**Hand-over after the customer visit: mass flow controller for hydrogen**

The customer builds furnaces that anneal wafers. Each gas line needs a mass flow controller: it takes a set point from the tool, measures the gas and holds the flow there.

**Gas**
- Hydrogen, up to 8 slm, held within 1% of full scale; nitrogen for purging.
- Supply 1 to 2.5 bar gauge, outlet at atmospheric pressure or below. Leak test at 8 bar.
- Gas may touch metal only.
- If power fails, the flow must stop by itself within half a second.

**Fit**
- Both ends: 1/4 inch male metal face-seal couplings, 9/16-18 thread, sealing beads 124 mm apart, axis 12.7 mm above the panel.
- The panel has M4 screw holes 27.5 mm in from each bead. The outlet one is 9 mm right of the line, looking along the flow. Screws come up from below.
- Room: 31 mm wide, 145 mm high with the electrical connector's posts. The next line is on the right. A door on the left gives access when open.
- Mass up to 950 g.
- Cable from above, to a nine-pin male D connector with 4-40 posts 25 mm apart. Plus and minus 15 V, 2 W at most, signals 0 to 5 V.

**Use**
- Indoors, 10 to 40 °C, running day and night.
- Technicians reset zero after warm-up without opening the case.
- People lean on these units: allow 50 N sideways at the top of the case.
- The sealing beads must arrive clean and unmarked. Whatever protects them comes off by hand.

**Volume and shop**
4,000 a year. We are a precision machine shop with a clean room. We can look after only a few casting tools, and one fitter assembles and sets each unit by hand.

**Design reasoning**

**What the gas line asks**

I range the unit to 10 slm, so the 8 slm recipe runs at 80% of full scale, and I design for 10 bar. Three demands shape the rest: only metal in the gas, a valve that shuts without power, and a width of 31 mm. The width puts meter and valve in line along the flow, with everything tall standing on a block 25.8 mm wide.

**Measuring 10 slm through a 0.4 mm tube**

A pressure-drop meter would need correcting for a supply that varies from 1 to 2.5 bar. A heated tube responds to mass flow directly, so I use a 316L capillary, 0.7 mm outside and 0.4 mm bore, with two heated windings. It carries only about 12 sccm, roughly one part in 820. The rest goes through a bypass that must keep that ratio at every flow.

An orifice loses because its pressure drop rises with the square of the flow. Instead, two 0.05 mm foils are rolled together on a 5 mm core inside an 11 mm bore, with gaps of about 0.15 mm. The open area is 75.4 mm² × 0.15/0.20 = 56.5 mm², or 377 mm of slit. At 0.015 g/s of hydrogen the Reynolds number is 2 × flow / (viscosity × width), about 9, which is well inside laminar flow.

The capillary's taps open just before and just after the bypass. A copper strap keeps its legs equally warm, and two cast half-shells keep draughts off.

**A valve that shuts with the power off**

A solenoid can be sprung shut, but it draws current whenever gas flows, and its heat would sit beside the sensor. A piezo actuator holds its position on its charge. However, it lengthens under voltage, so pressing directly on a diaphragm it would leave the valve open when power fails.

I reverse the motion. The actuator stands on a fixed bridge and lifts a tube that surrounds it. The bridge's tongue passes through a window in the tube, and disc springs under the tongue push the tube down. A lever would also reverse the motion, but its pivots would have play comparable with the lift.

The lift is 0.05 mm. Around the 4 mm seat bore that opens π × 4 × 0.05 = 0.63 mm². At 1 bar gauge this passes about 0.078 g/s of hydrogen before losses, five times full scale.

The seven closing discs are picked for 160 N as fitted. Bending the diaphragm takes about 30 N, an estimate, and 10 bar on roughly 70 mm² of it takes 70 N. That leaves 60 N on a 5.5 mm² seat, or 11 MPa.

**Keeping a 0.05 mm lift through the seasons**

The actuator has 80 µm of free stroke and 800 N of blocked force. The 160 N spring load costs 16 µm. I allow 28 µm for all the load, which leaves 52 µm.

The tube is Invar. Stainless steel 62 mm long, the length of the actuator, would grow 62 × 17 × 10⁻⁶ × 30 K = 32 µm between 10 and 40 °C, most of the lift. A second disc stack keeps the ceramic in compression. The fitter sets the opening point with a cap nut and jams it with a lock nut. A thrust bearing keeps the nut's torque off the ceramic.

**Metal seals that small screws can crush**

Rubber in the gas is ruled out. Soft nickel rings, 0.6 mm thick in 0.55 mm pockets, are crushed until the steel faces meet. The flange and valve rings are only 0.4 mm wide, so each needs about 7 kN, and 9.3 kN at the greatest crush, both estimates. Four M4 screws give 14 kN at the flange and four M3 give 12 kN at the valve.

The valve's screws pull a flanged sleeve straight down. A screwed-in sleeve would turn on the parts that clamp the diaphragm.

**The inlet, and the panel's front hole**

The outlet coupling is turned on the block itself, which saves a sealed joint. The inlet cannot be, because the 12.7 mm bypass has to enter there. So a flange closes that end, with the inlet fitting welded to it. Turning flange and fitting in one piece would mean cutting a bar of at least 39 mm down to a 16 mm hexagon.

The weld head needs plain neck on both sides, and 15.3 mm lies between hexagon and flange. The block and flange are therefore only 64 mm long, and the panel's front hole lies under the neck. Moving the flange up to the hexagon would put that hole in the flange, so the panel screw would pull on the sealed joint. It would also add about 90 g. I keep the short block and tap its front foot hole 65.5 mm from the outlet bead, 9 mm left of the line.

**A case 28 mm wide**

The upright actuator sets the height: the cap nut's top is 113 mm above the panel. A folded sheet box would need board posts and a connector bracket added by hand. Die-cast zinc includes them.

Above the cover's lower seam the housing has a 1.5 mm side wall and 3.5 mm end walls, and its cover comes off to the left. The board stands inside it, and the connector is clamped under its roof. A tube in the cover guides a screwdriver to the zero trimmer from the door side.

**Making 4,000 a year**

Block, flange, fitting, bypass holder and sensor base are turned or milled from 316L and electropolished. Ledge, seat and sensor base are lapped. Each seal pocket is finished in the set-up that cuts its rim, because both are held within 0.012 mm.

There are three casting dies: housing, cover and sensor shell. One shell shape serves both halves. Shipping caps are drawn from 0.2 mm sheet, with a sprung tongue that grips the thread. Screws, dowels, disc springs, O-rings, actuator, bearing, relay and connector are bought.

**Order of assembly**

1. Weld fitting to flange. Roll the foils and tack them into their holder. Wind the capillary while straight, bend it and weld it into its base.
2. Load bypass seal, bypass and spring from the front, then bolt on the flange over its seal.
3. Lay in valve seal, diaphragm and clamp ring. Lower the tube with its springs and bridge, and bolt down the sleeve.
4. Add lock nut, preload springs, pin, actuator, bearing and cap nut.
5. Bolt on the sensor. Set and lock the cap nut under flow.
6. Lower the housing with its board, connect the leads, calibrate, and fit cover and caps.

**Check against the brief**

- **Couplings:** met; beads 124 mm apart, axis at 12.7 mm.
- **Panel holes:** rear met, front missed. The panel needs one new hole. I ask the customer whether it may be drilled; if not, the block needs a foot let into its underside, reaching forward through a notch under the flange to the existing hole. Its fastening and mass have to be worked out, and whether the notched flange still crushes its seal evenly.
- **Room:** met; 28 mm wide of 31, 130.9 mm high over the posts of 145.
- **Mass:** met; 840 g of 950.
- **Connector:** met in type, place and post spacing. The signal levels are to be tested.
- **8 slm at 1 bar:** met by the valve's open area, which passes 0.078 g/s before losses where 0.012 is needed.
- **Outlet below atmosphere:** the outside air presses the diaphragm down with up to 7 N. At full lift it springs up with about 30 × 0.03/0.08 = 11 N, so it should still follow; a trial on vacuum must confirm this.
- **Nitrogen purge:** met; at 1 bar gauge the open valve passes about 0.29 g/s, or 14 slm, before losses, and the brief sets no rate.
- **1% accuracy:** to be tested after calibration, against 0.08 slm: 1% of the 8 slm asked, not of my 10.
- **8 bar test:** to be tested, for leakage and for the diaphragm's strength. The flange has reserve: 10 bar puts 154 N on it, and after the greatest crush its screws have 14 − 9.3 = 4.7 kN left.
- **Metal only in the gas:** met. The O-rings sit above the diaphragm.
- **Shut on power failure:** the springs close it once the actuator is drained; left alone, the actuator would hold its charge and keep the valve open. A solid-state relay on the board's back closes when power is lost and drains the actuator's 10 µF through 10 kΩ, a time constant of 0.1 s. After half a second 0.7% of the voltage is left. The closing time and any leak past the metal seat are to be tested.
- **2 W:** about 1.15 W expected, of which the relay takes 30 V × 5 mA = 0.15 W; to be tested.
- **10 to 40 °C, day and night:** zero drift, the valve's opening point and the lives of actuator and diaphragm are to be tested.
- **50 N at the top:** met. Just above the cover's lower seam the housing alone carries 50 × 79 = 3,950 N mm on about 67 mm³, or 59 MPa, well under zinc's yield of about 200 MPa.
- **Zero from outside:** met; a hole in the closed cover, narrowing from 3.6 mm outside to 2.9 mm inside, leads the blade to the trimmer.
- **Bead protection:** the caps stand 0.7 mm clear. Whether their 0.2 mm sheet keeps a knock off the beads isn't shown; drop tests must settle it before release. The caps do not seal, so the unit is bagged to keep the beads clean. Pull-off force is to be tested.
- **Few casting tools:** met, with three.
- **One fitter per unit, 4,000 a year:** not shown; the time to assemble and set a unit has to be measured on the first ones.

The weakest spot is the inlet neck, 6.35 mm outside and 4.6 mm bore. A 60 N side load at the bead gives 60 × 37.5 / 18.2 = 124 MPa at the flange, so the fitter must hold the hexagon when coupling. The seals also depend on tight pocket depths: with ring and pocket at their limits, the crush varies from 0.02 to 0.08 mm.

The model that follows has no front foot. I hold its release until the caps have passed their drop tests, and the customer has agreed to the new hole or, failing that, the foot is in.

design.py (build123d, millimetres) builds the pieces and their assembly, and ends with product, the parts list, where each made piece names the folder of its shop programs. Its other words: bodies: what moves as one, the first standing still; joins: how the copies of a body hold; joints: a tree, each at 0 in the pose drawn; after: joints that move first; loose: taken away before the rest moves; stops: copies that meet at the end of a range; springs: their two ends; order: each copy with the way it comes from, and how far; show: about six seconds of the product at work; bends: pressed aside as the other moves; in_place: wound, tied or threaded where it sits; yearly: how many are made in a year; spec: the ratings, loads, sizes and flows of such a product; harnesses: wires and cables with their ends, holds and runs, cut to length; tolerances: datums, sizes and fits that matter, by piece. Part 1 of 2:

FILE: design.py
"""Thermal mass flow controller, metal sealed, with a normally closed piezo valve. Gas runs toward +y."""
from math import acos, degrees, radians, sin, sqrt, tan

from build123d import *


# Gas line
FACE_TO_FACE = 124  # the standard length
AXIS_Z = 12.7
BODY_L, BODY_W, BODY_H = 64, 25.8, 29  # block and flange together
FLANGE_T, DIFFUSER = 8, 2
BLOCK_FRONT = FLANGE_T - BODY_L / 2
OUTLET_L, OUTLET_COLLAR = 22.5, 0.5
OUTLET_Y = BODY_L / 2 + OUTLET_L
INLET_Y = OUTLET_Y - FACE_TO_FACE

# Face seal 1/4 male, thread 9/16-18 UNF
PORT_D, PORT_PITCH, PORT_BORE = 14.29, 1.411, 4.6
BEAD_D, BEAD_H, BEAD_R = 7.85, 0.4, 1.2
MOUTH_D, MOUTH_DEPTH = 6.7, 1.2
NOSE_D, NOSE_L, NOSE_R = 12.2, 4.8, 0.5
PORT_LEAD, PORT_RELIEF = (PORT_D - NOSE_D) / 2, 2.65
BEAD_FOOT_D = BEAD_D + 2 * sqrt(BEAD_R ** 2 - (BEAD_R - BEAD_H) ** 2)
MOUTH_Z = sqrt(BEAD_R ** 2 - ((BEAD_D - MOUTH_D) / 2) ** 2) - BEAD_R
HEX_FROM, HEX_L, HEX_AF, HEX_CORNERS = 15.7, 6.5, 16, 18
NECK_D, NECK_R, STUB_L = 6.35, 0.6, 8  # weld end 6.35
FITTING_L = -INLET_Y - BODY_L / 2 - STUB_L

# Shipping caps
CAP_T, CAP_L, CAP_R = 0.2, 13.5, 0.9
CAP_BORE, CAP_NOSE_BORE = 14.5, 12.6
CAP_FLAT = 6.6  # from the axis: a flat tongue underneath springs onto crests of 14.03 and more
CAP_SLIT = [(-5, 5.8), (3.1, 5.8), (3.1, CAP_L), (2.5, CAP_L), (2.5, 6.4), (-5, 6.4)]  # frees the tongue
CAP_STEP = (4.6, 6.2)
CAP_CLEAR = 0.7  # over the bead

# Screws: diameter and pitch
M2, M2_5, M3, M4 = (2, 0.4), (2.5, 0.45), (3, 0.5), (4, 0.7)
M2_CLEAR, M2_5_CLEAR, M3_CLEAR, M4_CLEAR = 2.4, 2.9, 3.2, 4.5
M2_5_HEAD = 5.6
BOLT_X, BOLT_Z, BOLT_DEPTH = 9.3, 8, 7.1  # from the flow axis
BOLTS = [(sx * BOLT_X, sz * BOLT_Z) for sz in (1, -1) for sx in (-sz, sz)]
RECESS_W, RECESS_R, RECESS_DEPTH = 7.8, 3.8, 4
DOWELS, DOWEL_D, DOWEL_L, DOWEL_DEPTH, DOWEL_CLEAR = [(-10, 0), (10, 0)], 2, 6, 3.5, 2.05  # they centre the flange
FOOT_HOLES, FOOT_DEPTH = [(-9, -11), (9, 27)], 6  # the rear hole is the MFC foot's, whose front one would lie under the long inlet neck
SKIRT_SCREW_Z, SKIRT_SCREW_DEPTH = 25, 6.2
PAD_T, PAD_W, PAD_L, PAD_ROOM, PAD_ROOM_R = 1.5, 7, 8, 1, 2.8  # a pad inside each skirt takes the countersink, and lies in a notch

# Nickel rings: outside and bore
SEAL_T, SEAL_POCKET, SEAL_PLAY = 0.6, 0.55, 0.1  # flange, valve and sensor rings are crushed until the steel faces meet
FLANGE_SEAL, BYPASS_SEAL, SENSOR_SEAL = (14, 13.2), (12.6, 11), (2.8, 1.9)  # the first takes 7 kN, and also seals the valve
POCKET_BAND, GROUND_BAND, SEAL_RA = 0.012, 0.005, 0.8  # plus or minus on each pocket's floor and rim, and on rings, ledge and seat; their greatest roughness

# Bypass and passages
BYPASS_BORE, BYPASS_D, BYPASS_L, BYPASS_INSIDE = 12.8, 12.7, 16, 11
CORE_D, FOIL_L, FOIL_T, FOIL_GAP = 5, 15, 0.05, 0.15  # two foils, rolled together, pass 820 times the capillary's flow
FOIL_BAYS, FOIL_BAY, FOIL_FLAT, CREASE_H, CREASE_R = 22, 120, 0.06, 0.13, 0.3
FOIL_RISE = 2 * (FOIL_T + FOIL_GAP) * FOIL_BAY / 360
SPRING_D, SPRING_WIRE, SPRING_COILS, SPRING_FREE, SPRING_L = 12.4, 0.9, 3, 15, 8
BYPASS_Y = BLOCK_FRONT + SPRING_L
FOIL_Y = BYPASS_Y + (BYPASS_L - FOIL_L) / 2
BYPASS_DEPTH = SPRING_L + BYPASS_L + SEAL_T
PLENUM_D, PLENUM_DEPTH = 11, 28
PASSAGE_D, TAP_D, DRAIN_D, DRAIN_OFFSET = 4, 1.3, 3.3, 4.7

# Sensor, heights from the underside of its base
SENSOR_Y, SENSOR_W, SENSOR_L, SENSOR_T = -8.5, 22, 29, 10
SENSOR_BOLT_X = 7.7
RIB_W, RIB_L, RIB_H = 2, 17, 5
CAPILLARY_D, CAPILLARY_BORE, CAPILLARY_SOCKET = 0.7, 0.4, 0.75
WELL_D, WELL_DEPTH = 1.6, 4  # leads the capillary into its socket
CAPILLARY_SPAN, CAPILLARY_H, CAPILLARY_R = 22, 21, 3
WINDING_D, WINDING_L, WINDING_GAP, WINDING_OHMS, SENSOR_AMPS = 0.8, 6.2, 1, 190, 0.015
STRAP_D, STRAP_Z, STRAP_R, STRAP_HOOK = 0.6, 16.5, 0.67, 1.5
SHELL_T, SHELL_H, SHELL_GAP = 4, 21, 0.15  # each half stops short of the middle, so that it grips the rib
SHELL_ROOM_L, SHELL_ROOM_DEPTH, SHELL_DRAFT = 25.4, 2.6, 3
SHELL_R, SHELL_FILLET, SHELL_SLOT, SHELL_NOTCH = 1, 0.8, 24.4, (7.9, 2.7)
SHELL_SCREW_Y, SHELL_SCREW_Z = 6, SENSOR_T + RIB_H / 2
HEADER_PITCH, HEADER_H, HEADER_PIN, HEADER_ABOVE, HEADER_BELOW = 2.54, 2.54, 0.64, 6, 3
HEADER_Z = BODY_H + SENSOR_T + SHELL_H - HEADER_H

# Valve, heights from the floor
VALVE_Y, LIFT = 18, 0.05
POCKET_D, LEDGE_Z = 19, 18.5
CHAMBER_D, CHAMBER_Z, SEAT_D = 13, 17, 4.8
VALVE_BOLTS, VALVE_BOLT_DEPTH = [(9.3 * sx, 8.3 * sy) for sy in (1, -1) for sx in (-sy, sy)], 6.8
SEAT_DROP = 0.08  # the flat diaphragm is sprung down this far, and so follows the presser up
CLAMPED_D, DIAPHRAGM_D, DIAPHRAGM_T, RING_BORE = 18.9, 18.8, 0.15, 12.4
PRESSER_D, PRESSER_T, PRESSER_R, PRESSER_STUD = 6, 1.2, 0.4, 2.2
PRESSER_SOCKET, PRESSER_SOCKET_L, PRESS_FIT = 4, 2.5, 0.04
TUBE_D, TUBE_L, TUBE_NECK_D, TUBE_NECK_L = 15, 85, 11.2, 12
TUBE_THREAD, TUBE_THREAD_L, TUBE_LEAD = (14, 0.5), 12, (70, 71.5)  # the guide rings clear the thread and ride up a cone
TUBE_FLOOR, TUBE_STEP, TUBE_BORE, TUBE_SPRING_BORE = 4, 14.5, 11.7, 8.2
WINDOW_W, WINDOW_L = 5.6, 8.4
BRIDGE_W, BRIDGE_T, BRIDGE_SLOT, BRIDGE_SLOT_END = 5.4, 3, 3.2, 4.5
SLEEVE_L, SLEEVE_D, SLEEVE_BORE, SLEEVE_RECESS = 28, 19, 15.2, 1
SLEEVE_FLANGE, SLEEVE_FLANGE_T, SLEEVE_CORNERS = (24.4, 22.4), 6, 31
O_RING_CORD, GROOVE_D, GROOVE_W, GROOVES = 1, 16.7, 1.3, (4.5, 14.5, 24.5)
CLOSING_DISCS = dict(outside=8, inside=4.2, thick=0.4, fitted=0.49, count=7)  # each 0.6 free; stacks are picked for 160 N as fitted
PRELOAD_DISCS = dict(outside=10, inside=5.2, thick=0.4, fitted=0.56, count=5)  # each 0.7 free: 147 N
PIN_D, PIN_HEAD_T, PIN_CONE = 5, 2.5, 1
PIEZO_D, PIEZO_L, PIEZO_TIP_D, PIEZO_TIP_OUT, PIEZO_TIP_IN = 11.5, 62, 4, 0.4, 2
THRUST_BORE, THRUST_D, THRUST_H, THRUST_SPIGOT_D, THRUST_POCKET = 6, 12, 4.5, 5.9, 12.1
THRUST_SEAT_STEM, THRUST_SEAT_H, THRUST_SPIGOT, LEAD_HOLE = 2.5, 3.5, 1.2, 3.7
LEAD_BUSH = (4, 3, 10.5)
NUT_AF, NUT_CORNERS, CAP_NUT_H, CAP_NUT_ROOF, CAP_NUT_THREAD_L, LOCK_NUT_H = 18, 20, 14, 2, 7, 4
CAP_NUT_RELIEF = (14.2, 1.3)
TUBE_CHAMFER, LEAD_CHAMFER = 0.4, 0.5
PASSAGE_DEPTH, SEAT_BORE_DEPTH = 42.3, 5.3
OUTLET_DEPTH = OUTLET_Y - VALVE_Y - DRAIN_OFFSET
RING_Z = LEDGE_Z + DIAPHRAGM_T
PRESSER_Z = RING_Z - SEAT_DROP
TUBE_Z = PRESSER_Z + PRESSER_T
CLOSING_Z = TUBE_Z + TUBE_FLOOR
BRIDGE_Z = CLOSING_Z + CLOSING_DISCS["count"] * CLOSING_DISCS["fitted"]
PIN_Z = BRIDGE_Z + BRIDGE_T
SLEEVE_Z = PIN_Z - SLEEVE_RECESS
WINDOW_AT = PIN_Z - BRIDGE_T / 2 - TUBE_Z
PRELOAD_Z = TUBE_Z + TUBE_STEP
PIN_STEM = PRELOAD_Z + PRELOAD_DISCS["count"] * PRELOAD_DISCS["fitted"] - PIN_Z
PIN_L = PIN_STEM + PIN_HEAD_T
TIP_Z = PIN_Z + PIN_L - PIN_CONE + PIEZO_TIP_D / 2 / sin(radians(60))
PIEZO_Z = TIP_Z + PIEZO_TIP_OUT
THRUST_Z = PIEZO_Z + PIEZO_L + THRUST_SEAT_H
CAP_NUT_Z = THRUST_Z + THRUST_H + CAP_NUT_ROOF - CAP_NUT_H

# Housing and cover
CASE_W, CASE_H, CASE_TOP_R, CASE_EDGE_R = 28, 126, 4, 0.7
WALL, DRAFT, CORE_DRAFT, BOSS_R = 1.5, 0.5, 1.5, 0.5
SEAM_X, SEAM_Z, SEAM_GAP = 7.8, 46.7, 0.2
SKIRT_Z, SKIRT_PLAY = 1, 0.08
THROAT_W, THROAT_L, END_WALL = 25.4, 59.6, 3.5  # the thick end walls carry a push at the top
COVER_SCREWS, COVER_BOSS_D, COVER_SCREW_DEPTH = [(-26, 52), (26, 118)], 5, 6.8  # y and z

# Nine-pin D plug (shell size E) with 4-40 posts
PLUG_X, PLUG_Y = 0.5, -9.5
BRACKET_L, BRACKET_H, BRACKET_PLAY, BRACKET_TAPER = 34.4, 6.8, 0.4, 0.05  # the housing's roof reaches over the plug on two cheeks
PLUG_Z, POST_Z = CASE_H - WALL + BRACKET_TAPER, CASE_H - BRACKET_TAPER
PLUG_L, PLUG_W, PLUG_BODY, PLUG_SHELL = 30.8, 12.5, 12.7, (17.8, 9.2, 5.9)
PLUG_PITCH, PLUG_ROWS, PLUG_LEGS = 2.77, 2.84, 9.52
PLUG_PINS = [(i / 2 * PLUG_PITCH, PLUG_ROWS / 2 * (-1) ** i) for i in range(-4, 5)]
POST_SPAN, POST_AF, POST_CORNERS, POST_H, POST_SLOT = 25, 4.75, 5.4, 4.9, 1
POST_THREAD, POST_THREAD_L, POST_SOCKET_L, POST_CLEAR = (2.84, 0.635), 6, 4, 3.2
PLUG_FEET = [(x, y, 1) for x, y in PLUG_PINS] + [(side * POST_SPAN / 2, 0, 3.2) for side in (-1, 1)]  # with their holes' sizes

# Circuit board
BOARD_W, BOARD_H, BOARD_T, BOARD_Z = 37, 62, 1.6, 87.5
BOARD_X = PLUG_X + PLUG_W / 2 + BOARD_T
BOARD_HOLES, BOARD_HOLE_D = [(-15, -27.5), (15, -27.5), (15, 20.5), (-15, 20.5)], 2.6  # they leave the plug to place the board
BOARD_BOSS_D, BOARD_SCREW_DEPTH = 4.6, 3.8
RELAY, RELAY_LEAD, RELAY_AT = (4.1, 3.8, 2.1), (0.4, 6.1, 0.2), (8, 5)  # on the board's back, 4.15 from the housing's wall
WASHER = (5, 2.2, 0.3)
ZERO_TRIMMER, ZERO_SCREW = (9, -20), (-1.2, -0.65)
ZERO_GUIDE = (PLUG_Y - ZERO_TRIMMER[0] - ZERO_SCREW[0], BOARD_Z + ZERO_TRIMMER[1] + ZERO_SCREW[1])
BOARD_PLUG_Y = PLUG_Z - PLUG_LEGS - BOARD_Z
BOARD_PLANE = Plane((BOARD_X, PLUG_Y, BOARD_Z), x_dir=(0, -1, 0), z_dir=(-1, 0, 0))

BREAK, HEX_CHAMFER = 0.2, 1.1
UP, DOWN = (Align.CENTER, Align.CENTER, Align.MIN), (Align.CENTER, Align.CENTER, Align.MAX)
STANDING = (Align.CENTER, Align.MIN)
SEAM_PLANE = Plane(Location((SEAM_X, 0, SEAM_Z), (0, -DRAFT, 0)))
COVER_FOOT = Plane(Location((SEAM_X, 0, SEAM_Z), (0, DRAFT, 0)))


def rod(d, start, end, mode=Mode.ADD):
    with Locations((0, 0, start)):
        Cylinder(d / 2, end - start, align=UP, mode=mode)


def bore(d, start, end):
    rod(d, start, end, Mode.SUBTRACT)


def drilled(d, depth):
    bore(d, -depth, 0)
    with Locations((0, 0, -depth)):
        Cone(0, d / 2, 0.3 * d, align=DOWN, mode=Mode.SUBTRACT)


def tapped(thread, depth):
    d, pitch = thread
    bore(d, -depth, 0)
    drilled(d - pitch, depth + 2 * pitch)


def countersink(d):
    Cone(0, d / 2, d / 2, align=DOWN, mode=Mode.SUBTRACT)


def rims(builder, *places):
    """The round edges at each (diameter, height)."""
    return [edge for edge in builder.edges().filter_by(GeomType.CIRCLE) for d, z in places
            if abs(edge.radius - d / 2) < 0.001 and abs(edge.arc_center.Z - z) < 0.001]


def hexagon(af, corners, start, end, edge=HEX_CHAMFER):
    """A hexagon with turned and chamfered corners."""
    with BuildPart() as nut:
        rod(corners, start, end)
        chamfer(nut.edges().filter_by(GeomType.CIRCLE), edge)
        with BuildSketch(Plane.XY.offset(start)):
            RegularPolygon(af / 2, 6, major_radius=False)
        extrude(amount=end - start, mode=Mode.INTERSECT)
    return nut.part


def ring(outside, inside, height):
    with BuildPart() as part:
        rod(outside, 0, height)
        bore(inside, 0, height)
    return part.part


def face_seal_male(length):
    """Face seal 1/4 male: the bead's crest on z = 0, the hexagon's back at -length."""
    nose, thread_end = NOSE_D / 2, PORT_RELIEF - HEX_FROM
    bead_in, bead_out = (MOUTH_D / 2, MOUTH_Z), (BEAD_FOOT_D / 2, -BEAD_H)
    with BuildPart() as end:
        with BuildSketch(Plane.XZ) as section:
            with BuildLine():
                ThreePointArc(bead_in, (BEAD_D / 2, 0), bead_out)
                Polyline(bead_out, (nose, -BEAD_H), (nose, -NOSE_L), (PORT_D / 2, -NOSE_L - PORT_LEAD),
                         (PORT_D / 2, thread_end), (nose, thread_end), (nose, -HEX_FROM),
                         (PORT_BORE / 2, -HEX_FROM), (PORT_BORE / 2, -MOUTH_DEPTH), bead_in)
            make_face()
            fillet(section.vertices().sort_by_distance((nose, -BEAD_H))[0], NOSE_R)
        revolve(axis=Axis.Z)
        add(hexagon(HEX_AF, HEX_CORNERS, -length, -HEX_FROM))
        bore(PORT_BORE, -length, 0)
    return end.part


def make_flow_block():
    with BuildPart() as block:
        with Locations((0, FLANGE_T / 2, 0)):
            Box(BODY_W, BODY_L - FLANGE_T, BODY_H, align=UP)
        with Locations(Location((0, OUTLET_Y, AXIS_Z), (-90, 0, 0))):
            add(face_seal_male(OUTLET_L + 2 * HEX_CHAMFER))
            rod(HEX_CORNERS, -OUTLET_L, OUTLET_COLLAR - OUTLET_L)
            drilled(PORT_BORE, OUTLET_DEPTH)
        with Locations(Location((0, BLOCK_FRONT, AXIS_Z), (90, 0, 0))):  # inlet end
            bore(FLANGE_SEAL[0] + SEAL_PLAY, -SEAL_POCKET, 0)
            bore(BYPASS_BORE, -BYPASS_DEPTH, 0)
            drilled(PLENUM_D, PLENUM_DEPTH)
            drilled(PASSAGE_D, PASSAGE_DEPTH)
            with Locations(*BOLTS):
                tapped(M4, BOLT_DEPTH)
            with Locations(*DOWELS):
                bore(DOWEL_D, -DOWEL_DEPTH, 0)
                drilled(DOWEL_D - BREAK, DOWEL_DEPTH + 1)
        with Locations((0, VALVE_Y, BODY_H)), Locations(*VALVE_BOLTS):
            tapped(M3, VALVE_BOLT_DEPTH)
        with Locations((0, VALVE_Y, 0)):  # valve pocket, ledge, chamber and seat
            bore(POCKET_D, LEDGE_Z, BODY_H)
            bore(FLANGE_SEAL[0] + SEAL_PLAY, LEDGE_Z - SEAL_POCKET, LEDGE_Z)
            bore(CHAMBER_D, CHAMBER_Z, LEDGE_Z)
            rod(SEAT_D, CHAMBER_Z, LEDGE_Z - SEAT_DROP)
            with Locations((0, 0, LEDGE_Z)):
                drilled(PASSAGE_D, SEAT_BORE_DEPTH)
            with Locations((0, DRAIN_OFFSET, CHAMBER_Z)):
                drilled(DRAIN_D, CHAMBER_Z - AXIS_Z)
        with Locations((0, SENSOR_Y, BODY_H)):
            with GridLocations(0, CAPILLARY_SPAN, 1, 2):
                bore(SENSOR_SEAL[0] + SEAL_PLAY, -SEAL_POCKET, 0)
                bore(TAP_D, AXIS_Z - BODY_H, 0)
            with GridLocations(2 * SENSOR_BOLT_X, 0, 2, 1):
                tapped(M4, BOLT_DEPTH)
        with Locations(*[Location((x, y, 0), (180, 0, 0)) for x, y in FOOT_HOLES]):
            tapped(M4, FOOT_DEPTH)
        with BuildSketch(*[Plane.YZ.offset(side * BODY_W / 2) for side in (-1, 1)]), Locations((0, BODY_H)):
            RectangleRounded(PAD_W + 2 * PAD_ROOM, 2 * (PAD_L + PAD_ROOM), PAD_ROOM_R)
        extrude(amount=PAD_T, both=True, mode=Mode.SUBTRACT)
        with Locations(*skirt_screws(BODY_W - 2 * PAD_T)):
            tapped(M2_5, SKIRT_SCREW_DEPTH)
    return block.part


def make_inlet_flange():
    with BuildPart() as flange:
        with Locations((0, BODY_H / 2 - AXIS_Z, 0)):
            Box(BODY_W, BODY_H, FLANGE_T, align=UP)
        rod(NECK_D, FLANGE_T, FLANGE_T + STUB_L)
        fillet(rims(flange, (NECK_D, FLANGE_T)), NECK_R)
        bore(PORT_BORE, 0, FLANGE_T + STUB_L)
        chamfer(rims(flange, (PORT_BORE, 0)), DIFFUSER)
        with BuildSketch(Plane.XY.offset(FLANGE_T)):  # screw recesses, open to the sides
            for x, y in BOLTS:
                drop = 0 if y > 0 else RECESS_W  # the lower pair also opens downward
                with Locations((2 * x, y - drop / 2)):
                    RectangleRounded(2 * BOLT_X + RECESS_W, RECESS_W + drop, RECESS_R)
        extrude(amount=-RECESS_DEPTH, mode=Mode.SUBTRACT)
        with Locations(*BOLTS):
            bore(M4_CLEAR, 0, FLANGE_T)
        with Locations(Rot(180, 0, 0)), Locations(*DOWELS):
            drilled(DOWEL_CLEAR, DOWEL_DEPTH)
    return flange.part


def make_inlet_fitting():
    with BuildPart() as fitting:
        add(face_seal_male(HEX_FROM + HEX_L))
        rod(NECK_D, -FITTING_L, -HEX_FROM - HEX_L)
        fillet(rims(fitting, (NECK_D, -HEX_FROM - HEX_L)), NECK_R)
        bore(PORT_BORE, -FITTING_L, 0)
    return fitting.part


def cap_hollow():
    with BuildPart() as hollow:
        with BuildSketch(Plane.XZ) as inside:
            Polygon((0, 0), (CAP_NOSE_BORE / 2, 0), (CAP_NOSE_BORE / 2, CAP_STEP[0]), (CAP_BORE / 2, CAP_STEP[1]),
                    (CAP_BORE / 2, CAP_L), (0, CAP_L), align=None)
            fillet([v for v in inside.vertices() if v.X > 0 and v.Y < CAP_L], CAP_R)
        revolve(axis=Axis.Z)
        split(bisect_by=Plane.XZ.offset(-CAP_FLAT))
    return hollow.part


def cap_cup():
    with BuildPart() as cup:
        add(cap_hollow())
        offset(amount=CAP_T, openings=cup.faces().sort_by(Axis.Z)[-1])
    return cup.part


def make_shipping_cap():
    """A stepped cup that grips the thread's crests; the inside of its floor lies on z = 0."""
    with BuildPart() as cap:
        add(cap_cup())
        with BuildSketch(Plane.XZ):
            Polygon(*CAP_SLIT, align=None)
        extrude(amount=-CAP_BORE, mode=Mode.SUBTRACT)
    return cap.part


def make_flange_seal():
    return ring(*FLANGE_SEAL, SEAL_T)


def make_bypass_seal():
    return ring(*BYPASS_SEAL, SEAL_T)


def make_sensor_seal():
    return ring(*SENSOR_SEAL, SEAL_T)


def make_bypass():
    """The holder of the rolled foils."""
    with BuildPart() as bypass:
        rod(BYPASS_D, 0, BYPASS_L)
        chamfer(bypass.edges().filter_by(GeomType.CIRCLE), BREAK)
        bore(BYPASS_INSIDE, 0, BYPASS_L)
    return bypass.part


def make_bypass_core():
    """The foils are rolled on it, and its face breaks the inlet's jet."""
    with BuildPart() as core:
        rod(CORE_D, 0, FOIL_L)
    return core.part


def foil_bends():
    """From the core outward: each bend's radius and angle, and the flat after it."""
    for bay in range(FOIL_BAYS):
        r = (CORE_D + FOIL_T) / 2 + (bay + 0.5) * FOIL_RISE
        half = acos((r - CREASE_R) / (r - CREASE_R + CREASE_H))
        flank, crease = (r - CREASE_R) * tan(half), 2 * degrees(half)
        if bay < FOIL_BAYS - 2:
            yield from [(r, FOIL_BAY - crease, flank), (CREASE_R, crease, flank)]
        else:  # the tail lies against the holder
            yield r, FOIL_BAY, FOIL_FLAT


def make_bypass_foil():
    """A spiral whose creases hold the other foil off."""
    start = ((CORE_D + FOIL_T) / 2, 0)
    with BuildPart() as foil:
        with BuildLine():
            run = PolarLine(start, FOIL_FLAT, 90)
            for radius, angle, flat in foil_bends():
                bend = JernArc(run @ 1, run % 1, radius, angle)
                run = Line(bend @ 1, bend @ 1 + (bend % 1) * flat)
        with BuildSketch(Plane.XZ), Locations(start):
            Rectangle(FOIL_T, FOIL_L, align=STANDING)
        sweep(clean=False)
    return foil.part


def make_bypass_spring():
    return ring(SPRING_D, SPRING_D - 2 * SPRING_WIRE, SPRING_L)


def make_sensor_base():
    with BuildPart() as base:
        Box(SENSOR_W, SENSOR_L, SENSOR_T, align=UP)
        Box(RIB_W, RIB_L, SENSOR_T + RIB_H, align=UP)
        with GridLocations(2 * SENSOR_BOLT_X, 0, 2, 1):
            bore(M4_CLEAR, 0, SENSOR_T)
        with GridLocations(0, CAPILLARY_SPAN, 1, 2):
            bore(CAPILLARY_SOCKET, 0, SENSOR_T)
            with Locations((0, 0, SENSOR_T)):
                drilled(WELL_D, WELL_DEPTH)
        with Locations(Location((0, 0, SHELL_SCREW_Z), (0, 90, 0))), GridLocations(0, 2 * SHELL_SCREW_Y, 1, 2):
            bore(M2_CLEAR, -RIB_W, RIB_W)
    return base.part


def make_capillary():
    leg = CAPILLARY_SPAN / 2
    with BuildPart() as capillary:
        with BuildLine(Plane.YZ):
            FilletPolyline((-leg, 0), (-leg, CAPILLARY_H), (leg, CAPILLARY_H), (leg, 0), radius=CAPILLARY_R)
        with BuildSketch(), Locations((0, -leg)):
            Circle(CAPILLARY_D / 2)
            Circle(CAPILLARY_BORE / 2, mode=Mode.SUBTRACT)
        sweep()
    return capillary.part


def make_thermal_strap():
    """Copper wire hooked round both legs of the capillary, to keep them equally warm."""
    end = CAPILLARY_SPAN / 2 + STRAP_R
    with BuildPart() as strap:
        with BuildLine():
            FilletPolyline((-STRAP_HOOK, -end), (STRAP_R, -end), (STRAP_R, end), (-STRAP_HOOK, end), radius=STRAP_R)
        with BuildSketch(Plane.YZ.offset(-STRAP_HOOK)), Locations((-end, 0)):
            Circle(STRAP_D / 2)
        sweep()
    return strap.part


def shell_form():
    with BuildPart() as form:
        with BuildSketch():
            RectangleRounded(SENSOR_L, SHELL_H, SHELL_R, align=STANDING)
        extrude(amount=SHELL_T - SHELL_GAP, taper=SHELL_DRAFT)
    return form.part


def shell_casting():
    room_h = SHELL_H - HEADER_H - RIB_H
    with BuildPart() as shell:
        add(shell_form())
        with BuildSketch(), Locations((0, RIB_H)):
            RectangleRounded(SHELL_ROOM_L, room_h, SHELL_R, align=STANDING)
        extrude(amount=SHELL_ROOM_DEPTH - SHELL_GAP, taper=SHELL_DRAFT, mode=Mode.SUBTRACT)
        fillet(shell.faces().filter_by(Plane.XY).sort_by(Axis.Z)[1].edges(), SHELL_FILLET)
        with BuildSketch():  # takes the rib and the capillary's legs
            Rectangle(SHELL_SLOT, SHELL_H)
        extrude(amount=RIB_W / 2 - SHELL_GAP, taper=SHELL_DRAFT, mode=Mode.SUBTRACT)
        with Locations((0, SHELL_H, 0)):  # takes the terminal strip
            Box(SHELL_NOTCH[0], room_h, SHELL_NOTCH[1] / 2 - SHELL_GAP, align=UP, mode=Mode.SUBTRACT)
    return shell.part


def make_sensor_shell():
    """One of two like halves that keep still air round the windings; its rim lies on z = 0."""
    with BuildPart() as shell:
        add(shell_casting())
        with Locations((SHELL_SCREW_Y, RIB_H / 2)):
            bore(M2_CLEAR, 0, SHELL_T)
        with Locations((-SHELL_SCREW_Y, RIB_H / 2)):
            bore(M2[0], 0, SHELL_T)
    return shell.part


def make_diaphragm():
    """A flat disc, drawn as the presser holds it on the seat."""
    under = [(0, -SEAT_DROP), (PRESSER_D / 2, -SEAT_DROP), (CHAMBER_D / 2, 0), (DIAPHRAGM_D / 2, 0)]
    with BuildPart() as diaphragm:
        with BuildSketch(Plane.XZ):
            Polygon(*under, *[(r, z + DIAPHRAGM_T) for r, z in reversed(under)], align=None)
        revolve(axis=Axis.Z)
    return diaphragm.part


def make_clamp_ring():
    """Deep and stiff, it presses the diaphragm's rim evenly onto the valve seal."""
    with BuildPart() as clamp:
        add(ring(CLAMPED_D, RING_BORE, BRIDGE_Z - RING_Z))
        chamfer(rims(clamp, (RING_BORE, 0), (CLAMPED_D, 0)), BREAK)
    return clamp.part


def make_bridge():
    """A slotted disc whose tongue slides through the actuator tube: the closing springs bear under it, the actuator on top."""
    with BuildPart() as bridge:
        with BuildSketch():
            Circle(CLAMPED_D / 2)
            with Locations((CLAMPED_D / 2 - BRIDGE_SLOT_END, 0)), GridLocations(0, BRIDGE_W + BRIDGE_SLOT, 1, 2):
                SlotCenterToCenter(CLAMPED_D, BRIDGE_SLOT, mode=Mode.SUBTRACT)
        extrude(amount=BRIDGE_T)
    return bridge.part


def make_guide_sleeve():
    """Four screws draw it straight down onto bridge, clamp ring, diaphragm and seal."""
    with BuildPart() as sleeve:
        with BuildSketch():
            Rectangle(*SLEEVE_FLANGE)
            Circle(SLEEVE_CORNERS / 2, mode=Mode.INTERSECT)
            with Locations(*VALVE_BOLTS):
                Circle(M3_CLEAR / 2, mode=Mode.SUBTRACT)
        extrude(amount=SLEEVE_FLANGE_T)
        rod(SLEEVE_D, SLEEVE_FLANGE_T, SLEEVE_L)
        bore(SLEEVE_BORE, 0, SLEEVE_L)
        bore(POCKET_D, 0, SLEEVE_RECESS)
        chamfer(rims(sleeve, (SLEEVE_D, SLEEVE_L)), BREAK)
        for z in GROOVES:
            bore(GROOVE_D, z - GROOVE_W / 2, z + GROOVE_W / 2)
    return sleeve.part


def make_actuator_tube():
    with BuildPart() as tube:
        rod(TUBE_NECK_D, 0, TUBE_NECK_L)
        rod(TUBE_D, TUBE_NECK_L, TUBE_LEAD[0])
        with Locations((0, 0, TUBE_LEAD[0])):
            Cone(TUBE_D / 2, TUBE_THREAD[0] / 2, TUBE_LEAD[1] - TUBE_LEAD[0], align=UP)
        rod(TUBE_THREAD[0], TUBE_LEAD[1], TUBE_L)
        chamfer(rims(tube, (TUBE_NECK_D, 0), (TUBE_D, TUBE_NECK_L), (TUBE_THREAD[0], TUBE_L)), TUBE_CHAMFER)
        bore(TUBE_BORE, TUBE_STEP, TUBE_L)
        bore(TUBE_SPRING_BORE, TUBE_FLOOR, TUBE_STEP)
        bore(PRESSER_SOCKET, 0, PRESSER_SOCKET_L)
        with BuildSketch(Plane.YZ), Locations((0, WINDOW_AT)):
            SlotOverall(WINDOW_L, WINDOW_W, rotation=90)
        extrude(amount=TUBE_D, both=True, mode=Mode.SUBTRACT)
    return tube.part


def make_presser():
    stud, top = PRESSER_SOCKET + PRESS_FIT, PRESSER_T + PRESSER_STUD
    with BuildPart() as presser:
        rod(PRESSER_D, 0, PRESSER_T)
        rod(stud, PRESSER_T, top)
        fillet(rims(presser, (PRESSER_D, 0)), PRESSER_R)
        chamfer(rims(presser, (stud, top)), BREAK)
    return presser.part


def make_preload_pin():
    with BuildPart() as pin:
        rod(PIN_D, 0, PIN_STEM)
        rod(PIEZO_D, PIN_STEM, PIN_L)
        chamfer(rims(pin, (PIN_D, 0), (PIEZO_D, PIN_L)), BREAK)
        with Locations((0, 0, PIN_L)):  # 120 degree seat for the actuator's ball tip
            Cone(0, PIN_CONE * sqrt(3), PIN_CONE, align=DOWN, mode=Mode.SUBTRACT)
    return pin.part


def make_bearing_seat():
    top = THRUST_SEAT_H + THRUST_SPIGOT
    with BuildPart() as seat:
        rod(PIEZO_D, 0, THRUST_SEAT_STEM)
        rod(THRUST_D, THRUST_SEAT_STEM, THRUST_SEAT_H)
        rod(THRUST_SPIGOT_D, THRUST_SEAT_H, top)
        chamfer(rims(seat, (PIEZO_D, 0), (THRUST_SPIGOT_D, top)), BREAK)
        bore(LEAD_HOLE, 0, top)
    return seat.part


def make_cap_nut():
    with BuildPart() as nut:
        add(hexagon(NUT_AF, NUT_CORNERS, 0, CAP_NUT_H))
        bore(TUBE_THREAD[0], 0, CAP_NUT_THREAD_L)
        bore(CAP_NUT_RELIEF[0], CAP_NUT_THREAD_L, CAP_NUT_THREAD_L + CAP_NUT_RELIEF[1])
        bore(THRUST_POCKET, 0, CAP_NUT_H - CAP_NUT_ROOF)
        bore(THRUST_BORE, 0, CAP_NUT_H)
        chamfer(rims(nut, (THRUST_BORE, CAP_NUT_H)), LEAD_CHAMFER)
    return nut.part


def make_lock_nut():
    with BuildPart() as nut:
        add(hexagon(NUT_AF, NUT_CORNERS, 0, LOCK_NUT_H))
        bore(TUBE_THREAD[0], 0, LOCK_NUT_H)
    return nut.part


def skirt_screws(width):
    return [Location((side * width / 2, 0, SKIRT_SCREW_Z), (0, side * 90, 0)) for side in (-1, 1)]


def posts():
    return [Location((PLUG_X, PLUG_Y + side * POST_SPAN / 2, POST_Z)) for side in (-1, 1)]


def case_form(inset=0):
    """Housing and cover as one solid, drafted both ways from the seam; with an inset, the room within."""
    with BuildPart() as form:
        with BuildSketch(Plane.YZ.offset(SEAM_X)) as parting, Locations((0, SKIRT_Z)):
            Rectangle(BODY_L - 2 * inset, CASE_H - SKIRT_Z - inset, align=STANDING)
        extrude(amount=CASE_W / 2 - SEAM_X - inset, taper=DRAFT)
        extrude(parting.sketch, amount=CASE_W / 2 + SEAM_X - inset, dir=(-1, 0, 0), taper=DRAFT)
        sides = form.faces().filter_by(Plane.YZ)
        fillet([side.edges().sort_by(Axis.Z)[-1] for side in sides], CASE_TOP_R - inset)
        ends = [face for face in form.faces() if abs(face.normal_at().Y) > 0.9]
        fillet([edge for face in ends for edge in face.edges()
                if edge.center().Z > BODY_H and abs(edge.center().X - SEAM_X) > 0.1], CASE_EDGE_R)
    return form.part


def housing_throat():
    """The room for block, sensor and valve, which widens downward."""
    with BuildPart() as throat:
        with BuildSketch(Plane.XY.offset(BODY_H)):
            RectangleRounded(THROAT_W, THROAT_L, WALL)
        extrude(amount=SEAM_Z - BODY_H + 1, taper=CORE_DRAFT)
        split(bisect_by=SEAM_PLANE, keep=Keep.BOTTOM)
        with BuildSketch(Plane.XY.offset(BODY_H)):  # between the skirts
            Rectangle(BODY_W + 2 * SKIRT_PLAY, BODY_L + 4)
        extrude(amount=2 * BODY_H, dir=(0, 0, -1), taper=-DRAFT)
        with BuildSketch(Plane.XY.offset(BODY_H)) as pads, GridLocations(BODY_W + 2 * SKIRT_PLAY, 0, 2, 1):
            Rectangle(2 * PAD_T, PAD_W)
        extrude(amount=BODY_H, taper=-DRAFT, mode=Mode.SUBTRACT)
        extrude(pads.sketch, amount=PAD_L, dir=(0, 0, -1), taper=DRAFT, mode=Mode.SUBTRACT)
    return throat.part


def plug_bracket():
    """Roof and cheeks round the plug's flange, which slides in from the cover's side."""
    shell_l, shell_w, shell_h = PLUG_SHELL
    with BuildPart() as bracket:
        with BuildSketch(Plane.YZ.offset(SEAM_X)) as channel, Locations((PLUG_Y, CASE_H - BRACKET_H)):
            Rectangle(BRACKET_L, 2 * BRACKET_H, align=STANDING)
            Rectangle(BRACKET_L - 2 * WALL, BRACKET_H - WALL, align=STANDING, mode=Mode.SUBTRACT)
            fillet(channel.vertices().group_by(Axis.Y)[1], BOSS_R)
        extrude(amount=CASE_W / 2 - SEAM_X - WALL / 2, taper=-DRAFT)
        extrude(channel.sketch, amount=SEAM_X - PLUG_X + PLUG_W / 2, dir=(-1, 0, 0), taper=DRAFT)
        add(case_form(), mode=Mode.INTERSECT)
        with BuildSketch(Plane.YZ.offset(PLUG_X + shell_w / 2 + BRACKET_PLAY)), Locations((PLUG_Y, CASE_H)):
            Rectangle(shell_l + 2 * BRACKET_PLAY, shell_h)
        extrude(amount=PLUG_W, dir=(-1, 0, 0), taper=-CORE_DRAFT, mode=Mode.SUBTRACT)
    return bracket.part


def housing_casting():
    floor = CASE_W / 2 - WALL
    with BuildPart() as opening:
        add(case_form(WALL))
        with BuildSketch(Plane.YZ.offset(SEAM_X)):
            Rectangle(BODY_L - 2 * END_WALL, 2 * CASE_H)
        extrude(amount=CASE_W / 2, taper=CORE_DRAFT, mode=Mode.INTERSECT)
        ends = [face for face in opening.faces() if abs(face.normal_at().Y) > 0.9]
        fillet([edge for face in ends for edge in face.edges().sort_by(Axis.X)[1:]], BOSS_R)
        with Locations((SEAM_X - CASE_W / 2, 0, 0)):
            Box(CASE_W, 2 * BODY_L, 2 * CASE_H, align=UP)
        split(bisect_by=SEAM_PLANE)
    with BuildPart() as casting:
        add(case_form())
        add([opening.part, housing_throat()], mode=Mode.SUBTRACT)
        with BuildSketch(Plane.YZ), Locations(*COVER_SCREWS):
            Circle(COVER_BOSS_D / 2)
        extrude(amount=floor, taper=-CORE_DRAFT)
        with BuildSketch(Plane.YZ.offset(BOARD_X)), Locations((PLUG_Y, BOARD_Z)), Locations(*BOARD_HOLES):
            Circle(BOARD_BOSS_D / 2)
        extrude(amount=floor - BOARD_X, taper=-CORE_DRAFT)
        inner = casting.faces().filter_by(Plane.YZ).sort_by(Axis.X)[-2]
        fillet([edge for root in inner.inner_wires() for edge in root.edges()], BOSS_R)
        add(plug_bracket())
    return casting.part


def make_housing():
    with BuildPart() as housing:
        add(housing_casting())
        with Locations(*[Location((0, y, z), (0, -90, 0)) for y, z in COVER_SCREWS]):
            tapped(M2_5, COVER_SCREW_DEPTH)
        with Locations(BOARD_PLANE), Locations(*BOARD_HOLES):
            tapped(M2, BOARD_SCREW_DEPTH)
        with Locations(*skirt_screws(CASE_W)):
            bore(M2_5_CLEAR, -2 * PAD_T, 0)
            countersink(M2_5_HEAD)
        with Locations(*posts()):
            bore(POST_CLEAR, -2 * WALL, WALL)
    return housing.part


def on_cover(places):
    return [Location((-CASE_W / 2, y, z), (0, -90, 0)) for y, z in places]


def make_cover():
    tubes = [*COVER_SCREWS, ZERO_GUIDE]  # the last guides a blade to the zero trimmer
    with BuildPart() as cover:
        add(case_form())
        add(case_form(WALL), mode=Mode.SUBTRACT)
        split(bisect_by=COVER_FOOT)
        split(bisect_by=Plane.YZ.offset(SEAM_X - SEAM_GAP), keep=Keep.BOTTOM)
        with BuildSketch(Plane.YZ.offset(PLUG_X - PLUG_W / 2 - SEAM_GAP)), Locations((PLUG_Y, CASE_H)):
            Rectangle(BRACKET_L + SEAM_GAP, 4 * WALL)  # notch for the plug's bracket
        extrude(amount=CASE_W, taper=-DRAFT, mode=Mode.SUBTRACT)
        with BuildSketch(*[Plane((0, y, z), z_dir=(-1, 0, 0)) for y, z in tubes]):
            Circle(COVER_BOSS_D / 2)
        extrude(amount=CASE_W / 2 - WALL, taper=-CORE_DRAFT)
        inner = cover.faces().filter_by(Plane.YZ).sort_by(Axis.X)[1]
        fillet([edge for root in inner.inner_wires() for edge in root.edges()], BOSS_R)
        with Locations(*on_cover(tubes)):  # cored holes
            Cone(M2_5_CLEAR / 2, M2_5_CLEAR / 2 + CASE_W / 2 * sin(radians(CORE_DRAFT)), CASE_W / 2, align=DOWN, mode=Mode.SUBTRACT)
        with Locations(*on_cover(COVER_SCREWS)):
            countersink(M2_5_HEAD)
    return cover.part


def make_board():
    with BuildPart() as board:
        with BuildSketch():
            Rectangle(BOARD_W, BOARD_H)
            with Locations(*BOARD_HOLES):
                Circle(BOARD_HOLE_D / 2, mode=Mode.SUBTRACT)
            for x, y, d in PLUG_FEET:
                with Locations((-x, BOARD_PLUG_Y - y)):
                    Circle(d / 2, mode=Mode.SUBTRACT)
        extrude(amount=BOARD_T)
    return board.part


# Bought parts

def make_cap_screw(d, length, head, key):
    with BuildPart() as screw:
        rod(head, 0, d)
        fillet(rims(screw, (head, d)), d / 10)
        rod(d, -length, 0)
        with BuildSketch(Plane.XY.offset(d)):
            RegularPolygon(key / 2, 6, major_radius=False, rotation=30)
        extrude(amount=-0.55 * d, mode=Mode.SUBTRACT)
    return screw.part


def make_countersunk_screw(length):
    d = M2_5[0]
    with BuildPart() as screw:
        Cone(d / 2, M2_5_HEAD / 2, (M2_5_HEAD - d) / 2, align=DOWN)
        rod(d, -length, 0)
        with BuildSketch():
            RegularPolygon(0.75, 6, major_radius=False)
        extrude(amount=-1.1, mode=Mode.SUBTRACT)
    return screw.part


def make_winding():
    """205 turns of resistance wire in one layer, machine-wound and varnished onto the capillary while it is straight."""
    return ring(WINDING_D, CAPILLARY_D, WINDING_L)


def make_dowel():
    with BuildPart() as dowel:
        rod(DOWEL_D, 0, DOWEL_L)
        chamfer(dowel.edges().filter_by(GeomType.CIRCLE), BREAK)
    return dowel.part


def make_lead_bush():
    return ring(*LEAD_BUSH)


def make_washer():
    return ring(*WASHER)


def make_disc_stack(outside, inside, thick, fitted, count):
    """Disc springs laid alternately, as fitted."""
    rim, eye, land = outside / 2, inside / 2, 0.15
    disc = [(rim - land, 0), (rim, 0), (rim, thick), (eye + land, fitted), (eye, fitted), (eye, fitted - thick)]
    turned_over = [(r, fitted - z) for r, z in reversed(disc)]
    with BuildPart() as stack:
        with BuildSketch(Plane.XZ):
            for i in range(count):
                with Locations((0, i * fitted)):
                    Polygon(*(turned_over if i % 2 else disc), align=None)
        revolve(axis=Axis.Z)
    return stack.part


def make_guide_ring():
    with BuildPart() as o_ring:
        Torus((TUBE_D + O_RING_CORD) / 2, O_RING_CORD / 2)
    return o_ring.part


def make_piezo_actuator():
    with BuildPart() as can:
        rod(PIEZO_D, 0, PIEZO_L)
        fillet(rims(can, (PIEZO_D, 0)), 0.8)
        bore(PIEZO_TIP_D + 0.1, 0, PIEZO_TIP_IN)
    return can.part


def make_piezo_tip():
    with BuildPart() as tip:
        Sphere(PIEZO_TIP_D / 2, arc_size2=0, align=DOWN)
        rod(PIEZO_TIP_D, 0, PIEZO_TIP_OUT + PIEZO_TIP_IN)
    return tip.part


def make_thrust_bearing():
    with BuildPart() as bearing:
        add(ring(THRUST_D - 1, THRUST_BORE + 1, THRUST_H))  # balls and cage
        with Locations((0, 0, 0), (0, 0, THRUST_H - THRUST_SPIGOT)):
            add(ring(THRUST_D, THRUST_BORE, THRUST_SPIGOT))
        chamfer(rims(bearing, (THRUST_BORE, 0), (THRUST_D, THRUST_H)), BREAK)
    return bearing.part


def make_terminal_pins():
    with BuildPart() as pins:
        with Locations((0, 0, -HEADER_BELOW)), GridLocations(0, HEADER_PITCH, 1, 3):
            Box(HEADER_PIN, HEADER_PIN, HEADER_BELOW + HEADER_H + HEADER_ABOVE, align=UP)
    return pins.part


def make_terminal_bar():
    with BuildPart() as bar:
        Box(HEADER_PITCH, 3 * HEADER_PITCH, HEADER_H, align=UP)
        with GridLocations(0, HEADER_PITCH, 1, 3):
            Box(HEADER_PIN - PRESS_FIT, HEADER_PIN - PRESS_FIT, HEADER_H, align=UP, mode=Mode.SUBTRACT)
    return bar.part


def make_drain_relay():
    """It lies under z = 0, the board's back."""
    with BuildPart() as relay:
        Box(*RELAY, align=DOWN)
        with GridLocations(HEADER_PITCH, 0, 2, 1):
            Box(*RELAY_LEAD, align=DOWN)
    return relay.part


def make_plug():
    """Right-angle D plug: its flange on z = 0, the board on its -y side."""
    length, width, height = PLUG_SHELL
    with BuildPart() as plug:
        Box(PLUG_L, PLUG_W, PLUG_BODY, align=DOWN)
        with BuildSketch() as shell:
            Trapezoid(length + 0.9, width, 80, rotation=180)
            fillet(shell.vertices(), 2.6)
            offset(amount=-0.4, mode=Mode.SUBTRACT)
        extrude(amount=height)
        with Locations(*PLUG_PINS):
            rod(1, 0, height - 0.6)
        with GridLocations(POST_SPAN, 0, 2, 1):
            bore(POST_THREAD[0], -POST_THREAD_L, 0)
        for x, y, d in PLUG_FEET:  # solder tails and board locks
            with Locations(Location((x, -PLUG_W / 2, -PLUG_LEGS - y), (90, 0, 0))):
                rod(d - 0.2, 0, BOARD_T + 1)
    return plug.part


def make_post():
    with BuildPart() as post:
        add(hexagon(POST_AF, POST_CORNERS, 0, POST_H, BREAK))
        rod(POST_THREAD[0], -POST_THREAD_L, 0)
        bore(POST_THREAD[0], POST_H - POST_SOCKET_L, POST_H)
        with Locations((0, 0, POST_H)):
            Box(POST_SLOT, POST_CORNERS, POST_SLOT, align=DOWN, mode=Mode.SUBTRACT)
    return post.part


def on_axis(y, toward=1):
    """A place on the flow axis, with z along the flow (1) or against it (-1)."""
    return Location((0, y, AXIS_Z), (-90 * toward, 0, 0))


def in_valve(z):
    return Pos(0, VALVE_Y, z)

if __name__ == "__main__":
    sensor = Pos(0, SENSOR_Y, BODY_H)
    sensor_sides = [sensor * Rot(0, 0, turn) * Plane.YZ.location for turn in (0, 180)]
    ports = [on_axis(INLET_Y), on_axis(OUTLET_Y) * Rot(0, 180, 0)]
    flange_screw, sensor_screw, valve_screw = make_cap_screw(4, 10, 7, 3), make_cap_screw(4, 16, 7, 3), make_cap_screw(3, 12, 5.5, 2.5)
    shell_screw, board_screw = make_cap_screw(2, 8, 3.8, 1.5), make_cap_screw(2, 5, 3.8, 1.5)
    skirt_screw, cover_screw = make_countersunk_screw(8), make_countersunk_screw(20)
    sensor_seal, winding, sensor_shell = make_sensor_seal(), make_winding(), make_sensor_shell()
    dowel, guide_ring, post, washer = make_dowel(), make_guide_ring(), make_post(), make_washer()
    bypass_foil, shipping_cap = make_bypass_foil(), make_shipping_cap()
    crushed = (SEAL_T + SEAL_POCKET) / 2
    assembly = Compound(children=[
        Location() * make_flow_block(),  # Flow block-1
        on_axis(BYPASS_Y + BYPASS_L) * make_bypass_seal(),  # Bypass seal-1
        on_axis(BYPASS_Y) * make_bypass(),  # Bypass-1
        on_axis(FOIL_Y) * make_bypass_core(),  # Bypass core-1
        *[on_axis(FOIL_Y) * Rot(0, 0, turn) * bypass_foil for turn in (0, 180)],  # Bypass foil
        on_axis(BLOCK_FRONT) * make_bypass_spring(),  # Bypass spring-1
        on_axis(BLOCK_FRONT + crushed, -1) * make_flange_seal(),  # Flange seal-1
        *[on_axis(BLOCK_FRONT + DOWEL_DEPTH, -1) * Pos(x, z) * dowel for x, z in DOWELS],  # Dowel
        on_axis(BLOCK_FRONT, -1) * make_inlet_flange(),  # Inlet flange-1
        on_axis(INLET_Y, -1) * make_inlet_fitting(),  # Inlet fitting-1
        *[port * Pos(0, (CAP_BORE - PORT_D) / 2, -CAP_CLEAR) * shipping_cap for port in ports],  # Shipping cap
        *[on_axis(RECESS_DEPTH - BODY_L / 2, -1) * Pos(x, z) * flange_screw for x, z in BOLTS],  # Flange screw
        *[sensor * Pos(0, side * CAPILLARY_SPAN / 2, -crushed) * sensor_seal for side in (-1, 1)],  # Sensor seal
        sensor * make_sensor_base(),  # Sensor base-1
        sensor * make_capillary(),  # Capillary-1
        *[sensor * Location((0, side * WINDING_GAP / 2, CAPILLARY_H), (-90 * side, 0, 0)) * winding for side in (-1, 1)],  # Winding
        sensor * Pos(0, 0, STRAP_Z) * make_thermal_strap(),  # Thermal strap-1
        *[side * Pos(0, SENSOR_T, SHELL_GAP) * sensor_shell for side in sensor_sides],  # Sensor shell
        *[side * Pos(SHELL_SCREW_Y, SHELL_SCREW_Z, SHELL_T) * shell_screw for side in sensor_sides],  # Shell screw
        Pos(0, SENSOR_Y, HEADER_Z) * make_terminal_bar(),  # Terminal bar-1
        Pos(0, SENSOR_Y, HEADER_Z) * make_terminal_pins(),  # Terminal pins-1
        *[sensor * Pos(side * SENSOR_BOLT_X, 0, SENSOR_T) * sensor_screw for side in (-1, 1)],  # Sensor screw
        in_valve(LEDGE_Z - crushed) * make_flange_seal(),  # Valve seal-1
        in_valve(LEDGE_Z) * make_diaphragm(),  # Diaphragm-1
        in_valve(RING_Z) * make_clamp_ring(),  # Clamp ring-1
        in_valve(BRIDGE_Z) * make_bridge(),  # Bridge-1
        in_valve(SLEEVE_Z) * make_guide_sleeve(),  # Guide sleeve-1
        *[in_valve(SLEEVE_Z + SLEEVE_FLANGE_T) * Pos(x, y) * valve_screw for x, y in VALVE_BOLTS],  # Valve screw
        *[in_valve(SLEEVE_Z + z) * guide_ring for z in GROOVES],  # Guide ring
        in_valve(PRESSER_Z) * make_presser(),  # Presser-1
        in_valve(TUBE_Z) * make_actuator_tube(),  # Actuator tube-1
        in_valve(CLOSING_Z) * make_disc_stack(**CLOSING_DISCS),  # Closing springs-1
        in_valve(PRELOAD_Z) * make_disc_stack(**PRELOAD_DISCS),  # Preload springs-1
        in_valve(PIN_Z) * make_preload_pin(),  # Preload pin-1
        in_valve(TIP_Z) * make_piezo_tip(),  # Piezo tip-1
        in_valve(PIEZO_Z) * make_piezo_actuator(),  # Piezo actuator-1
        in_valve(PIEZO_Z + PIEZO_L) * make_bearing_seat(),  # Bearing seat-1
        in_valve(PIEZO_Z + PIEZO_L) * make_lead_bush(),  # Lead bush-1
        in_valve(THRUST_Z) * make_thrust_bearing(),  # Thrust bearing-1
        in_valve(CAP_NUT_Z) * make_cap_nut(),  # Cap nut-1
        in_valve(CAP_NUT_Z - LOCK_NUT_H) * make_lock_nut(),  # Lock nut-1
        Location() * make_housing(),  # Housing-1
        *[place * skirt_screw for place in skirt_screws(CASE_W)],  # Housing screw
        BOARD_PLANE.location * make_board(),  # Board-1
        BOARD_PLANE.location * Pos(*RELAY_AT) * make_drain_relay(),  # Drain relay-1
        *[BOARD_PLANE.location * Pos(x, y, BOARD_T) * washer for x, y in BOARD_HOLES],  # Washer
        *[BOARD_PLANE.location * Pos(x, y, BOARD_T + WASHER[2]) * board_screw for x, y in BOARD_HOLES],  # Board screw
        Location((PLUG_X, PLUG_Y, PLUG_Z), (0, 0, 90)) * make_plug(),  # D plug-1
        *[place * post for place in posts()],  # Post
        Location() * make_cover(),  # Cover-1
        *[place * cover_screw for place in on_cover(COVER_SCREWS)],  # Cover screw
    ])


def made(name, material, finish, **more):
    return {name: {"folder": name.lower().replace(" ", "_"), "material": material, "finish": finish, **more}}


def bought(name, what, finish="stainless steel", **more):
    return {name: {"bought": what, "finish": finish, **more}}


def thread(size, start, end, male, place=Location()):
    first, last = (list((place * Pos(0, 0, z)).position) for z in (start, end))
    return {"male": male, "d": size[0], "pitch": size[1], "from": first, "to": last}


def seal_face(at, band):
    return {"at": at, "place": band, "ra": SEAL_RA}


def copies(name, count):
    return [f"{name}-{i + 1}" for i in range(count)]


def put(names, way, travel):
    return {"put": [names] if isinstance(names, str) else names, "from": way, "travel": travel}


WETTED, STAINLESS, NICKEL = "stainless steel 316L", "stainless steel 303", "nickel alloy 200"
BRIGHT, RED = "stainless steel", "#a01c26 paint"
PIEZO = "piezo stack actuator in a sealed can, 11.5 x 64.4, 150 V, 80 um, 800 N, 10 uF"  # 28 um of its stroke go into taking up the load
HEADER = "pin header 1x3, 2.54 mm pitch, straight"
ABOVE, BELOW, FRONT, BACK, LEFT, RIGHT = [0, 0, 1], [0, 0, -1], [0, -1, 0], [0, 1, 0], [-1, 0, 0], [1, 0, 0]
WINDING_TOP = BODY_H + CAPILLARY_H + WINDING_D / 2
WINDING_ENDS = [("TOP", -WINDING_L, -HEADER_PITCH), ("MID", -WINDING_GAP, -0.2), ("MID", WINDING_GAP, 0.2), ("RETURN", WINDING_L, HEADER_PITCH)]
SENSOR_WIRES = [(1, "TOP", "yellow"), (2, "MID", "white"), (3, "RETURN", "blue")]
FLANGE_SEAL_R, SENSOR_SEAL_R = sum(FLANGE_SEAL) / 4, sum(SENSOR_SEAL) / 4

product = {
    "name": "Mass flow controller",
    "yearly": 4000,
    "pieces": {
        **made("Flow block", WETTED, BRIGHT, threads=[thread((PORT_D, PORT_PITCH), -NOSE_L, PORT_RELIEF - HEX_FROM, True, on_axis(OUTLET_Y))]),
        **made("Inlet flange", WETTED, BRIGHT),
        **made("Inlet fitting", WETTED, BRIGHT, threads=[thread((PORT_D, PORT_PITCH), -NOSE_L, PORT_RELIEF - HEX_FROM, True)]),
        **made("Shipping cap", "stainless steel 304", "polished stainless steel", flexible=True),  # a dust cap: it does not seal
        **made("Flange seal", NICKEL, "nickel"),  # crush rings are drawn at their free thickness
        **made("Valve seal", NICKEL, "nickel", folder="flange_seal"),
        **made("Bypass seal", NICKEL, "nickel"),  # only seated by the spring: it has under 4 mbar across it
        **made("Sensor seal", NICKEL, "nickel"),
        **made("Bypass", WETTED, BRIGHT),
        **made("Bypass core", WETTED, BRIGHT),
        **made("Bypass foil", WETTED, BRIGHT, flexible=True),
        **made("Bypass spring", "stainless steel 316", BRIGHT),
        **made("Sensor base", WETTED, BRIGHT),
        **made("Capillary", WETTED, BRIGHT),
        **made("Thermal strap", "copper", "copper"),
        **made("Sensor shell", "aluminium A380", "aluminium"),
        **made("Diaphragm", "nickel alloy C-22", BRIGHT, flexible=True),  # cold-rolled foil, 400 HV
        **made("Clamp ring", STAINLESS, BRIGHT),
        **made("Bridge", STAINLESS, BRIGHT),
        **made("Guide sleeve", STAINLESS, BRIGHT),
        **made("Presser", STAINLESS, BRIGHT),
        **made("Actuator tube", "nickel alloy Invar", BRIGHT, threads=[thread(TUBE_THREAD, TUBE_L - TUBE_THREAD_L, TUBE_L, True)]),
        **made("Preload pin", "stainless steel 17-4PH", BRIGHT),
        **made("Bearing seat", STAINLESS, BRIGHT),
        **made("Cap nut", STAINLESS, BRIGHT, threads=[thread(TUBE_THREAD, 0, CAP_NUT_THREAD_L, False)]),
